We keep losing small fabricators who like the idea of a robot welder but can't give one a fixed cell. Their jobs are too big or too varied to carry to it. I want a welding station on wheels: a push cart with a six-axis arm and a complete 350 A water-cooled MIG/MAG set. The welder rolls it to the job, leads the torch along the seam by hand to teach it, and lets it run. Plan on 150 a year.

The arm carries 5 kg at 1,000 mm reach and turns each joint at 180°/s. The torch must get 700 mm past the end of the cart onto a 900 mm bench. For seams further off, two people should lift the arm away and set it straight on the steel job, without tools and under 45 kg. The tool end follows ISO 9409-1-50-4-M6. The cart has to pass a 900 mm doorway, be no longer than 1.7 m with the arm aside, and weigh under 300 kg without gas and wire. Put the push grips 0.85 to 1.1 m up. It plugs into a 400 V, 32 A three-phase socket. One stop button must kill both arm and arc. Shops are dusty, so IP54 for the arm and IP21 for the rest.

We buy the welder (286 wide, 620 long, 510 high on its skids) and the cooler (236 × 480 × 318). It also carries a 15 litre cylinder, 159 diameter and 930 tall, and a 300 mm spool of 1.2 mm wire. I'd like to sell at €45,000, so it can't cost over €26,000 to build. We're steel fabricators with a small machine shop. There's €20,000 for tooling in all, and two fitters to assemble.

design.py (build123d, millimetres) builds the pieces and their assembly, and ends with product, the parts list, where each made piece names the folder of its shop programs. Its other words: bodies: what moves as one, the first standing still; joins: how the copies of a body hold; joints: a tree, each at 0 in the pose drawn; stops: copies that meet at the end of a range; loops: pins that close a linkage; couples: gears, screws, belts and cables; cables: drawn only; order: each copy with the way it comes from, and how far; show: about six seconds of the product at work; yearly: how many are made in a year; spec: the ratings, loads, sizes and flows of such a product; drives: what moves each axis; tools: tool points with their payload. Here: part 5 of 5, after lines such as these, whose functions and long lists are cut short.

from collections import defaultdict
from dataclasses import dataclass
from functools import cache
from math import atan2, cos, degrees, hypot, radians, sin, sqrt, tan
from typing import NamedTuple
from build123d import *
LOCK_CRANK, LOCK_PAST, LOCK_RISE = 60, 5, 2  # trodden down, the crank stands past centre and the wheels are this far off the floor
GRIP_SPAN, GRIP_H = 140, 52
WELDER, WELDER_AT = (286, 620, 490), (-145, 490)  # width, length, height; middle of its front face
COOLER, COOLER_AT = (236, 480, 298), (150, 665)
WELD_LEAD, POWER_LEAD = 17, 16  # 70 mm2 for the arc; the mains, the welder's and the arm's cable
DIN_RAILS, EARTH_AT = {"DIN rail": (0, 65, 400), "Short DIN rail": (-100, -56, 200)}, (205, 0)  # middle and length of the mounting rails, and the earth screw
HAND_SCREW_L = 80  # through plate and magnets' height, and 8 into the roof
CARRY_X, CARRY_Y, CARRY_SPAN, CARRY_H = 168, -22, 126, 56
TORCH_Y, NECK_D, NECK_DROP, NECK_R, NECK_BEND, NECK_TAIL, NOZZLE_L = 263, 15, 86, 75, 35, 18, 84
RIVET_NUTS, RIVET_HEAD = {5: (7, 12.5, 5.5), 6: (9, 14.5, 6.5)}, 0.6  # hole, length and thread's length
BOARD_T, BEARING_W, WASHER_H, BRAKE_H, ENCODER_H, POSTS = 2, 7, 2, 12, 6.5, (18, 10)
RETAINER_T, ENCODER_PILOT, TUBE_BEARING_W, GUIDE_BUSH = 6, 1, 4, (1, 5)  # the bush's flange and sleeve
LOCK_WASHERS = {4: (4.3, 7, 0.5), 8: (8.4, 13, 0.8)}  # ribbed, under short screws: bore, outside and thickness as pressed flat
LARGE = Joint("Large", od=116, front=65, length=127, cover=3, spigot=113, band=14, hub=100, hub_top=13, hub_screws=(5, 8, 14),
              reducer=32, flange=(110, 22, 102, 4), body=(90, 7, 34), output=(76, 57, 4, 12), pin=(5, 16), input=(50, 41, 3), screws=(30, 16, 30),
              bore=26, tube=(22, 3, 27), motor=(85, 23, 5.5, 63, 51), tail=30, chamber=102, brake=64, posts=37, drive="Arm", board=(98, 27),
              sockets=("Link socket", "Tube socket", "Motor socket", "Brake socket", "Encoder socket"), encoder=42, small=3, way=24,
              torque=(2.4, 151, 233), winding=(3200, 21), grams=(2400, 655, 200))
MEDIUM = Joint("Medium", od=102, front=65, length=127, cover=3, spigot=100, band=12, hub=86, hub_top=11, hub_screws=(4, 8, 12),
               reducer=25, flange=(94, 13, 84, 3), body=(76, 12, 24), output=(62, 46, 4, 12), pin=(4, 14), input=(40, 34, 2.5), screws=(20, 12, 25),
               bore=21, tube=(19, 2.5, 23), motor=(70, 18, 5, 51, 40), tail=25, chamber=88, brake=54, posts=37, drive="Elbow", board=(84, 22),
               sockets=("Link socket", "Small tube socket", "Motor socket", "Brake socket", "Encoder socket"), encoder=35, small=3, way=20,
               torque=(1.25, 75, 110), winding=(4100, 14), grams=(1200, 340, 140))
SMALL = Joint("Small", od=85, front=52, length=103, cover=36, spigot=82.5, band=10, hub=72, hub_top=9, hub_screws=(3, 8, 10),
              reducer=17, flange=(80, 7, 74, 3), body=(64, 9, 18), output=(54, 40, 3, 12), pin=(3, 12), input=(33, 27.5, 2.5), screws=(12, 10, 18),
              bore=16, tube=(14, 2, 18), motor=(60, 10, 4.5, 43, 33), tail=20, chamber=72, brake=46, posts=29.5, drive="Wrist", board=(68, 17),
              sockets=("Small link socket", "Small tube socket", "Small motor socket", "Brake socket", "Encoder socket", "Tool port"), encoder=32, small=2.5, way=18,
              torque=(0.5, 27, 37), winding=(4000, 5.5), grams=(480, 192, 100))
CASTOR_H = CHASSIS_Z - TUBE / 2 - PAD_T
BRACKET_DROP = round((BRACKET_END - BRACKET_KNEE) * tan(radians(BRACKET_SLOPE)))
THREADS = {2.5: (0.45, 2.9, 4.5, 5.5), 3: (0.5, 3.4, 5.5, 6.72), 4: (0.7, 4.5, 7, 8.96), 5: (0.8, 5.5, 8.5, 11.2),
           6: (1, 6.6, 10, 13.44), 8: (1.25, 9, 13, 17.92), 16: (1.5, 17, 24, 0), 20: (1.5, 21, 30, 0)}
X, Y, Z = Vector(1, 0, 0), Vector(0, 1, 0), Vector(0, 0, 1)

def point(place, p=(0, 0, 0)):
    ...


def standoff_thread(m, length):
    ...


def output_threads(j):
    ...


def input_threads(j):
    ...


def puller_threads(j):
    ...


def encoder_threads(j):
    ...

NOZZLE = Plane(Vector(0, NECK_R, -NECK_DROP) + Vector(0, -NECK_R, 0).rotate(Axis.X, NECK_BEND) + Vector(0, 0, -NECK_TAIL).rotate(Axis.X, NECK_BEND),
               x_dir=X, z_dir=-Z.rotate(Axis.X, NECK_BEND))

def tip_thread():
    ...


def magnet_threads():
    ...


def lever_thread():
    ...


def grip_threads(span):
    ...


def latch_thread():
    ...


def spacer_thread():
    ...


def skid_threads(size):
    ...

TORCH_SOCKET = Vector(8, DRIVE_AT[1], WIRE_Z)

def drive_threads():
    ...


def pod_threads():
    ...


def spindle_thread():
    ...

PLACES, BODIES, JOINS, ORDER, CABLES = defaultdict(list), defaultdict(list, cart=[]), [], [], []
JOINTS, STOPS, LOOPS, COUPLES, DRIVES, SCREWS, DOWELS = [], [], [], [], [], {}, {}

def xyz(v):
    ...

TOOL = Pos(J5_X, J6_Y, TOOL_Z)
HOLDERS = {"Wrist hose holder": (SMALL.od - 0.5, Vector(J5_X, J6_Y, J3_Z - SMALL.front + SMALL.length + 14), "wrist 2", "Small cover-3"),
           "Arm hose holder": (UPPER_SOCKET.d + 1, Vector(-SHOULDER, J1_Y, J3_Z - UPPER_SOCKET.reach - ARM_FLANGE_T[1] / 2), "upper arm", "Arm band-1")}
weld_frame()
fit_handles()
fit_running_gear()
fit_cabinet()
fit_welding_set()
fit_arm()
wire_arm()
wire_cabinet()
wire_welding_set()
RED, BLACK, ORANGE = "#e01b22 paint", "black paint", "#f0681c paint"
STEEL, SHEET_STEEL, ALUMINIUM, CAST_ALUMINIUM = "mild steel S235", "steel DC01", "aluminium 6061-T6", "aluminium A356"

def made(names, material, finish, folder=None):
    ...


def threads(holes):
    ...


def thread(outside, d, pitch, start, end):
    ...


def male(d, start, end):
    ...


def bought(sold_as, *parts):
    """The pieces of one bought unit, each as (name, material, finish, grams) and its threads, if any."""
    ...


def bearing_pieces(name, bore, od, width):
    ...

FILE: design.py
def joint_pieces(j):
    n, (reducer, motor, brake), (_, rated, peak), (rpm, amps) = j.name, j.grams, j.torque, j.winding
    return {**made(f"{n} rotor shaft", "steel C45", "bright steel"), **made(f"{n} hub, {n} rear flange, {n} cable tube, {j.drive} retainer", ALUMINIUM, "aluminium"),
            **made(f"{n} cover", *(("PC-ABS V0", "black plastic") if j is SMALL else (ALUMINIUM, BLACK))), **made(f"{n} gasket", "rubber NBR", "black rubber"), **made(f"{j.drive} drive board", "FR4", "green"),
            **bought(f"strain wave reducer, flat hollow unit {j.reducer} with crossed roller bearing, 100 to 1, {rated} N m average, {peak} N m peak",
                     (f"{n} reducer case", "alloy steel", "grey steel", 0.57 * reducer), (f"{n} reducer output", "bearing steel", "bright steel", 0.35 * reducer, threads(output_threads(j))),
                     (f"{n} wave generator", "alloy steel", "bright steel", 0.08 * reducer, threads(input_threads(j)))),
            **bought(f"frameless torque motor {j.motor[0]} x {j.motor[1]}, bore {j.motor[4]}, {j.torque[0]} N m, wound for {rpm} rpm at 48 V and {amps} A",
                     (f"{n} stator stack", "laminated silicon steel", "steel", 0.45 * motor), (f"{n} stator windings", "copper, potted", "copper", 0.26 * motor),
                     (f"{n} rotor", "steel ring with neodymium magnets", "nickel", 0.29 * motor)),
            **bearing_pieces(f"{n} bearing", *j.bearing), **bearing_pieces(f"{n} tube bearing", *j.tube_bearing),
            f"{n} wave washer": {"bought": f"bearing wave washer {j.bearing[1] - 5.5} x {j.bearing[1] - 1} x 0.5, 4 free, 75 N at {WASHER_H}",
                                 "material": "spring steel", "finish": "blackened steel", "grams": 1, "flexible": True},
            **bought(f"spring-applied hollow brake {j.brake} x {BRAKE_H}, 48 V 8 W, {0.015 * rated:.1f} N m", (f"{n} brake body", "steel", "blackened steel", 0.85 * brake), (f"{n} brake disc", "steel", "steel", 0.15 * brake)),
            **bought(f"magnetic encoder ring, bore {j.tail - 2}, 64 poles", (f"{n} encoder ring", "steel", "black plastic", 0.6 * j.tail, threads(puller_threads(j)))),
            **bought(f"absolute hollow shaft encoder {j.encoder}, bore {j.tube_seat}, 19 bit, with a turn counter that needs no battery, 5 V, read head and ring",
                     (f"{n} output encoder body", "aluminium", "aluminium", 0.4 * j.encoder, threads(encoder_threads(j))), (f"{n} output encoder hub", "aluminium", BLACK, 2)),
            **bought(f"flanged nylon bush {j.tube_bore - 2:g} x {j.tube_bore:g} x {sum(GUIDE_BUSH)}, rounded mouth", (f"{n} guide bush", "PA6", "white plastic", 0.025 * j.tube_bore)),
            **bought(f"shouldered diamond locating pin, hardened, head {j.pin_head} d7, shank {j.pin[0]} p6, {j.pin[1]} long", (f"{n} diamond pin", "hardened steel", "bright steel", 0.0052 * j.pin[0]**2 * j.pin[1])),
            **bought(f"rotary lip seal {j.hub} x {j.mouth} x 4", (f"{n} seal", "rubber NBR", "black rubber", 0.06 * j.hub))}


PIECES = {
    **made("Deck, Long tube, Cross tube, Castor pad, Post, Post plug, Front rail, Side top rail, Rear rail, Door stop, Rear wall, Roof, Handle shoe, Front upright, Rear upright, "
           "Handle tie, Handle top, Handle slope, Cable hook, Side rail, Cross bar, Backrest stay, Backrest, Shelf, Bar plate, Rail tab, Stowage tray", STEEL, BLACK),
    **made("Front door, Right door, Left door, Button tray, Hatch tray", SHEET_STEEL, RED),
    **made("Equipment plate", "galvanised steel DX51D", "zinc steel"),
    **made("Feeder tray, Feeder right side, Feeder left side, Feeder front, Feeder spine, Feeder rib, Feeder bar", STEEL, ORANGE),
    **made("Base plate, Tool ring, Torch clamp", ALUMINIUM, BLACK), **made("Foot", CAST_ALUMINIUM, BLACK),
    **made("Base housing, Shoulder housing, Elbow housing, Wrist housing, Upper arm, Elbow, Forearm", CAST_ALUMINIUM, RED),
    **made("Tool flange, Teaching bracket, Heat block", ALUMINIUM, "aluminium"), **made("Bracket cover", "aluminium 5052-H32", "aluminium"),
    **made("Elbow cap", "PA12", "black plastic"), **made("Cap gasket", "rubber NBR", "black rubber"),
    **made("Foot band", "rubber EPDM", "black rubber", "large_band"), **made("Shoulder band", "rubber EPDM", "#e01b22 plastic", "large_band"),
    **made("Medium band, Small band, Arm band", "rubber EPDM", "black rubber"),
    **joint_pieces(LARGE), **joint_pieces(MEDIUM), **joint_pieces(SMALL),
    **{name: {"bought": f"{standard} M{m}x{length}", **({"finish": "blackened steel"} if standard == "ISO10642" or length == 35 else {})} for name, (standard, m, length) in SCREWS.items()},
    **{name: {"bought": f"ISO2338 {d}x{length}"} for name, (d, length) in DOWELS.items()}, "Lock nut M6": {"bought": "ISO7040 M6"},
    **{k: v for m, (hole, length, threaded) in RIVET_NUTS.items() for k, v in bought(
        f"blind rivet nut M{m}, reduced head, sheet 0.5-3, steel", (f"Rivet nut M{m}", "zinc steel", "zinc steel", 0.0025 * hole**2 * length, thread(False, m, THREADS[m][0], RIVET_HEAD - length + threaded, RIVET_HEAD - length))).items()},
    **{k: v for j in (LARGE, SMALL) for length in POSTS for k, v in bought(
        f"hexagon standoff M{j.small} x {length}, male and female", (f"Standoff M{j.small}x{length}", "brass", "brass", 0.006 * (2 * j.small - 0.5)**2 * length, threads(standoff_thread(j.small, length)) + male(j.small, 0, -5))).items()},
    **bought("keyed board socket with angled plug, 2 poles of 60 A and 2 signal poles", ("Link socket", "PA6", "white plastic", 7)),
    **bought("keyed board socket with tall angled plug, 2 poles of 60 A and 2 signal poles", ("Tube socket", "PA6", "white plastic", 9)),
    **bought("keyed board socket with angled plug, 2 poles of 15 A and 2 signal poles", ("Small link socket", "PA6", "white plastic", 2)),
    **bought("keyed board socket with upright plug, 2 poles of 15 A and 2 signal poles", ("Small tube socket", "PA6", "white plastic", 2)),
    **bought("keyed board socket with plug, 3 poles, 35 A", ("Motor socket", "PA6", "yellow plastic", 3)),
    **bought("keyed board socket with plug, 3 poles, 10 A", ("Small motor socket", "PA6", "yellow plastic", 1.2)),
    **bought("keyed board socket with plug, 4 poles, 2 A", ("Tool port", "PA6", "white plastic", 0.6)),
    **bought("self-adhesive gap pad 8 x 36 x 1.2, 5 W/m K", ("Gap pad", "silicone", "grey rubber", 1)),
    **bought("keyed board socket with plug, 2 poles, 2 A", ("Brake socket", "PA6", "white plastic", 0.4)),
    **bought("keyed board socket with plug, 4 poles, 1 A", ("Encoder socket", "PA6", "white plastic", 0.5)),
    **bought("M20 hybrid panel socket with plug, 48 V 70 A and bus", ("Harness socket", "brass", "nickel", 90, male(20, 0, -8))),
    **bought("M8 panel socket with plug, 6 poles, 30 V 1.5 A", ("Tool socket", "brass", "nickel", 8, male(8, 0, -13))),
    **bought("push button M8, 24 V", ("Drag button", "stainless steel", "black plastic", 5, male(8, 0, -13))),
    **bought("flat push button M8, 24 V", ("Enabling button", "stainless steel", "stainless steel", 4, male(8, 0, -5))),
    **bought("rubber cable bush 5 x 6.4 x 5", ("Lead bush", "rubber NBR", "black rubber", 0.07)),
    **bought(f"cushioned P-clip {WELD_LEAD} mm, M6", ("Lead clip", "steel", "zinc steel", 12)),
    **bought("rubber grommet for a 10 mm hole, 10 x 7, 3 mm panel", ("Grommet", "rubber EPDM", "black rubber", 0.7)),
    **bought("weld-on earth tab 6.3 x 0.8", ("Earth tab", "mild steel S235", "copper", 0.8)),
    **bought("M16 panel socket with plug, 12 poles", ("Pendant socket", "brass", "nickel", 25, male(16, 0, -9))),
    **bought("plug IEC 60309, 400 V 32 A, five poles", ("Mains plug", "PA6", "red plastic", 300)),
    **bought("work clamp 400 A", ("Work clamp", "steel", "zinc steel", 450)),
    **bought("teach pendant 24 V with 7 inch screen, two-channel mushroom stop and three-position enabling switch", ("Pendant case", "ABS", "dark grey plastic", 900), ("Pendant stop", "PA6", "red plastic", 25)),
    **bought("central torch connector M33 x 2 on a water-cooled hose pack, 3 m", ("Torch plug", "brass", "black plastic", 220, thread(False, 33, 2, 0, -12))),
    **{k: v for name, (d, *_) in HOLDERS.items() for k, v in bought(f"hooked rubber hose strap with split, latching eye, for {d:.0f} mm", (name, "rubber EPDM", "black rubber", 0.2 * d)).items()},
    **bought("earth ring lug M4", ("Earth lug", "copper", "nickel", 1.5)),
    **{k: v for m, (bore, outside, t) in LOCK_WASHERS.items() for k, v in bought(
        f"ribbed lock washer M{m}, {bore} x {outside} x {t}", (f"Lock washer M{m}", "spring steel", "zinc steel", 0.0062 * (outside**2 - bore**2) * t)).items()},
    **bought("toothed lock washer 4.3 x 8 x 0.5", ("Toothed washer", "spring steel", "zinc steel", 0.1)),
    **bought("switchable permanent magnet 64 x 64 x 62, 250 kgf", ("Magnet body", "steel", "aluminium", 1600, threads(magnet_threads())), ("Magnet switch", "steel", "black plastic", 260, threads(lever_thread()))),
    **bought("screw-in lever 8 x 24, M6", ("Magnet lever", "steel", "blackened steel", 11, male(6, 0, -9))),
    **bought(f"star grip screw 40, M8 x {HAND_SCREW_L}, steel thread", ("Hand screw", "PA6", "black plastic", 55, male(8, 0, -HAND_SCREW_L))),
    **bought("ball-end clamping lever M4 x 28", ("Clamp lever", "PA6", "black plastic", 8, male(4, 0, -28))),
    **bought(f"bow handle {CARRY_SPAN}, M6", ("Carrying handle", "PA6-GF30", "black plastic", 70, threads(grip_threads(CARRY_SPAN)))),
    **bought(f"bow handle {GRIP_SPAN}, M6", ("Push grip", "PA6-GF30", "black plastic", 70, threads(grip_threads(GRIP_SPAN)))),
    **bought("miniature six-way joystick, 5 V", ("Joystick base", "aluminium", "aluminium", 30, thread(True, 22, 1.5, 0, -18)), ("Joystick boot", "silicone", "black rubber", 20)),
    **bought("self-adhesive OLED display 32 x 34", ("Display", "glass", "dark grey plastic", 5)),
    **bought("self-adhesive keypad, seven keys", ("Keypad", "PC", "white plastic", 6), ("Arc key", "PC", "red plastic", 1)),
    **bought("potted, self-adhesive CAN controller for keys, joystick and display, 12 V", ("Key interface", "resin", "green plastic", 15)),
    **bought("MIG torch body 350 A with keyed insulating sleeve", ("Torch sleeve", "phenolic laminate", "black plastic", 8), ("Torch handle", "PA6-GF30", "black plastic", 260, thread(False, 12, 1, 0, 16)), ("Torch tail", "rubber", "black rubber", 90)),
    **bought("screw-in indexed swan neck 35 degrees with 1.2 mm tip and insulated 16 mm nozzle", ("Torch neck", "copper", "chrome", 170, thread(True, 12, 1, 0, 14) + threads(tip_thread())),
             ("Contact tip", "copper", "copper", 45, male(8, 0, -8) + thread(True, 12, 1, 0, 24)), ("Nozzle insulator", "phenolic laminate", "black plastic", 4, thread(False, 12, 1, 0, 24)),
             ("Gas nozzle", "copper", "chrome", 55)),
    **bought(f"swivel castor 100 x 32, {CASTOR_H - LOCK_RISE:.0f} high, polyurethane, 200 kg", ("Castor plate", "steel", "zinc steel", 400), ("Castor fork", "steel", "zinc steel", 450), ("Castor wheel", "polyurethane", "dark grey plastic", 550)),
    **bought(f"pedal floor lock, {CASTOR_H:.0f} high, locks past centre", ("Floor lock body", "steel", "zinc steel", 650), ("Floor lock pedal", "steel", "zinc steel", 500), ("Floor lock stem", "steel", "blackened steel", 300),
             ("Floor lock foot", "polyurethane", "#f0681c plastic", 90)),
    **bought("snap-in flush cabinet latch 22 x 62 with detent", ("Latch body", "PA6", "black plastic", 20), ("Latch spindle", "zinc", "black plastic", 18, threads(latch_thread()))),
    **bought("latch tongue 53 x 16 x 3, square 7", ("Latch tongue", "steel", "blackened steel", 21)),
    **bought("round spacer M5 x 8, bore 5.3, outside 8, steel", ("Pivot sleeve", "steel", "zinc steel", 1.7)),
    **bought("nylon washer 8.4 x 14 x 3", ("Door washer", "PA6", "black plastic", 0.3)),
    **bought("weld spacer M6 x 20", ("Weld spacer", "mild steel S235", BLACK, 20, threads(spacer_thread()))),
    **bought("ribbed tube plug 20 x 30", ("Rail plug", "LDPE", "black plastic", 4)),
    **bought("cable gland M16 x 1.5", ("Gland M16", "PA6", "black plastic", 7, thread(True, 16, 1.5, 0, -9))),
    **bought("cable gland M25 x 1.5", ("Gland M25", "PA6", "black plastic", 14, thread(True, 25, 1.5, 0, -9))),
    **bought("gland lock nut M16 x 1.5", ("Gland nut M16", "PA6", "black plastic", 1, thread(False, 16, 1.5, 0, 5))),
    **bought("gland lock nut M25 x 1.5", ("Gland nut M25", "PA6", "black plastic", 1.7, thread(False, 25, 1.5, 0, 5))),
    **bought("thin panel nut M22 x 1.5", ("Button nut", "brass", "nickel", 6, thread(False, 22, 1.5, 0, 3))),
    **bought("filter fan 150 x 150, 24 V 6 W", ("Filter fan", "ABS", "dark grey plastic", 420)),
    **bought("push button 22 mm, 1 NO, 24 V", ("Start button", "PA6", "green plastic", 30, thread(True, 22, 1.5, 0, -12))),
    **bought("latching stop button 22 mm, 2 NC, 24 V", ("Stop button", "PA6", "red plastic", 35, thread(True, 22, 1.5, 0, -12))),
    **bought("signal lamp 22 mm, 24 V", ("Alarm lamp", "PA6", "#e8a11c plastic", 22, thread(True, 22, 1.5, 0, -12))),
    **{k: v for name, (*_, length) in DIN_RAILS.items() for k, v in bought(f"mounting rail TH35-7.5 x {length}", (name, "steel", "zinc steel", 0.33 * length)).items()},
    **bought("circuit breaker, 3 poles, 400 V 32 A, curve D", ("Main breaker", "PA6", "white plastic", 380)),
    **bought("circuit breaker, 1 pole and neutral, 230 V 16 A", ("Control breaker", "PA6", "white plastic", 125)),
    **bought("rail fuse holder with fuse 22 x 58, 60 A DC", ("Arm fuse", "PA6", "white plastic", 200)),
    **bought("mains filter 230 V 20 A", ("Mains filter", "steel", "zinc steel", 500)),
    **bought("contactor 60 V DC 63 A, 2 make and 2 break poles, mirror contact, coil 24 V", ("Contactor", "PA6", "grey plastic", 600)),
    **bought("contactor 400 V 40 A, 3 poles, mirror contact, coil 24 V", ("Welder contactor", "PA6", "grey plastic", 550)),
    **bought("safety relay 24 V, two channels, monitored reset, 3 safety contacts and a signal contact", ("Safety relay", "PA6", "yellow plastic", 200)),
    **bought("power supply 24 V 120 W", ("Logic supply", "aluminium", "aluminium", 600)),
    **bought("braking shunt 54 V 150 W, 1 ohm, with bus terminals", ("Brake shunt", "aluminium", BLACK, 500)),
    **bought("earth terminal block", ("Earth terminals", "PA6", "green plastic", 80)),
    **bought("power supply 48 V 3200 W", ("Bus supply", "aluminium", "aluminium", 2800)),
    **bought("robot motion controller 24 V 30 W with CAN", ("Controller", "aluminium", "dark grey paint", 1100)),
    **bought("MIG/MAG inverter welder 350 A, 400 V 20 kVA, with its own fan and heat sinks", ("Welder case", "steel", RED, 44000), ("Welder fittings", "PA6", "black plastic", 1500), ("Welder skids", "steel", BLACK, 2500, threads(skid_threads(WELDER)))),
    **bought("water cooler 10 l, 230 V 260 W", ("Cooler case", "steel", RED, 21000), ("Cooler skids", "steel", BLACK, 2000, threads(skid_threads(COOLER)))),
    **bought("four-roll wire drive for 1.2 mm with sprung pressure arms, insulating block and worm gear motor 24 V 80 W",
             ("Wire drive plate", "aluminium", "aluminium", 1200, [{"male": True, "d": 33, "pitch": 2, "from": xyz(TORCH_SOCKET), "to": xyz(TORCH_SOCKET + X * 12)}]),
             ("Drive insulator", "PA6-GF30", "black plastic", 400, threads(drive_threads())), ("Drive roll", "steel", "bright steel", 160), ("Pressure roll", "steel", "bright steel", 140),
             ("Feed motor", "steel", BLACK, 1700)),
    **bought("feeder control head with gas solenoid valve, 24 V", ("Feeder pod", "ABS", "black plastic", 500, threads(pod_threads()))),
    **bought("spool spindle 52 mm with drag brake", ("Spindle axle", "steel", "blackened steel", 300, threads(spindle_thread())), ("Spindle hub", "PA6", "black plastic", 200)),
    **bought("round spacer M6 x 8, outside 24, nylon", ("Feeder foot", "PA6", "black plastic", 4)),
    **bought("gas cylinder 15 l with valve and regulator", ("Gas cylinder", "steel", "stainless steel", 18000), ("Gas valve", "brass", "chrome", 190)),
    **bought("cylinder strap 38 mm with eyelets and cam buckle", ("Strap", "polyester webbing", "black plastic", 90)),
}

# Supply: 400 V three-phase with neutral and earth, 20 kVA, from the plug to the 32 A breaker. That feeds the welder (and through it cooler and feeder) by two contactors in series,
#   and the 16 A breaker of the filter. The earth terminals bond plate, bus supply, frame, roof and all three doors.
# 48 V, 67 A: bus supply, 60 A fuse, two contactors in series, braking shunt, 2 x 10 mm2 to the harness socket, then from board to board through the cable tubes.
#   At rated torque and full speed J1 and J2 take 17 A each, J3 8.4 A and each wrist 3 A: 52 A in all. Peak torque is for starts and stops, below full speed.
#   The harness is three loose leads in FEP, plus, minus and a CAN pair: 6 mm2 as far as J3, and 1.5 mm2 behind the 15 A fuse on J3's board. Its contacts are pushed into their plugs once it is drawn through.
#   Phase currents at the joints' rated and peak torque: J1 and J2 20 and 31 A, J3 13 and 19 A, J4 to J6 4.6 and 6.3 A. Heat block and gap pad cool the bridges of J1 to J3; each has a thermistor.
#   Each board drives its motor (three phase leads) and its 48 V brake (red lead), and reads its encoder ring and its output encoder (grey lead), which counts J6's turns without power.
#   A lead to a brake, encoder, button or unit holds all its cores and is drawn as one
# 12 V, 0.5 A: the tool port of J6's board, behind its own fuse, feeds the tool socket, which serves drag button, enabling button, joystick, keys and display.
# 24 V, 5 A: logic supply to controller, safety relay, contactor coils, filter fan, alarm lamp and pendant.
# Stop: the door's stop button and the pendant's lie in series in both channels of the safety relay, and while teaching the pendant's enabling switch too. The relay drops all four contactors,
#   opens the arc command in the signal cable and tells the controller. Welder and wire feed lose their mains. The arm is cut from its supply and its bus is emptied into the shunt's resistor,
#   so bridges and brakes are without power whatever their programs do. Only the start button, in series with the mirror contacts, resets the relay.
# Welding, 350 A in 70 mm2: welder, wire drive, hose pack, neck, tip, arc, work clamp, work lead, welder. Block and sleeve insulate drive and torch from cart and arm. Spool and wire are the user's.
# Gas: cylinder, regulator, solenoid valve in the control head, torch socket, hose pack, neck, nozzle. Water: cooler, hose pack, torch and back.
# Screws in the arm, under the cart and at the doors' pivots take medium thread locker; hub shoulders and the upper arm's flanges take flange sealant.
product = {
    "name": "Mobile collaborative welding workstation",
    "yearly": 150,
    "pieces": PIECES,
    "bodies": BODIES,
    "joins": JOINS,
    "joints": JOINTS,  # the axes' ranges are the controller's; within them it keeps the arm off the cart and off itself
    "stops": STOPS,
    "loops": LOOPS,
    "couples": COUPLES,
    "drives": DRIVES,
    "tools": [{"on": "Tool flange-1", "at": xyz(TOOL.position), "payload_kg": 5}],  # teaching handle, torch and the pull of the hose pack count toward it
    "cables": CABLES,
    "order": ORDER,
    "show": [{"move": {"J1": 35, "J2": 28, "J3": 12, "J4": 30, "J5": 15, "J6": -40}, "seconds": 1.6},
             {"move": {"J1": -25, "J2": 34, "J3": 4, "J4": 28, "J5": -15, "J6": 30, "wire feed 1": 1440, "wire feed 2": 1440, "pressure roll 1": -1440, "pressure roll 2": -1440, "spool": -175}, "seconds": 2.8, "steady": True},
             {"move": {"J1": -95, "J2": -10, "J3": -20, "J4": -30, "J5": 40, "J6": 90}, "seconds": 1.4},
             {"move": {"J1": 85, "J2": 10, "J3": 10, "J4": 10, "J5": 0, "J6": 0}, "seconds": 1.8},
             {"move": {"J1": 0, "J2": 0, "J3": 0, "J4": 0}, "seconds": 1.2}],
    # The arm's housings are sealed to IP54; welder and cabinet are vented, and set the station's number.
    "spec": {"grams": 285000, "volts": 400, "watts": 16000, "ip": 21, "mates": [["Tool flange-1", "PCD 50"]],
             "flows": [{"of": "shielding gas", "bar": 0.2, "in": xyz(point(TOOL, (0, -TORCH_Y, 121 - BRACKET_DROP))), "bore": 1.4,
                        "out": xyz(point(TOOL * Pos(0, -TORCH_Y, -BRACKET_DROP) * NOZZLE.location, (6, 0, NOZZLE_L - 4)))}]},
}
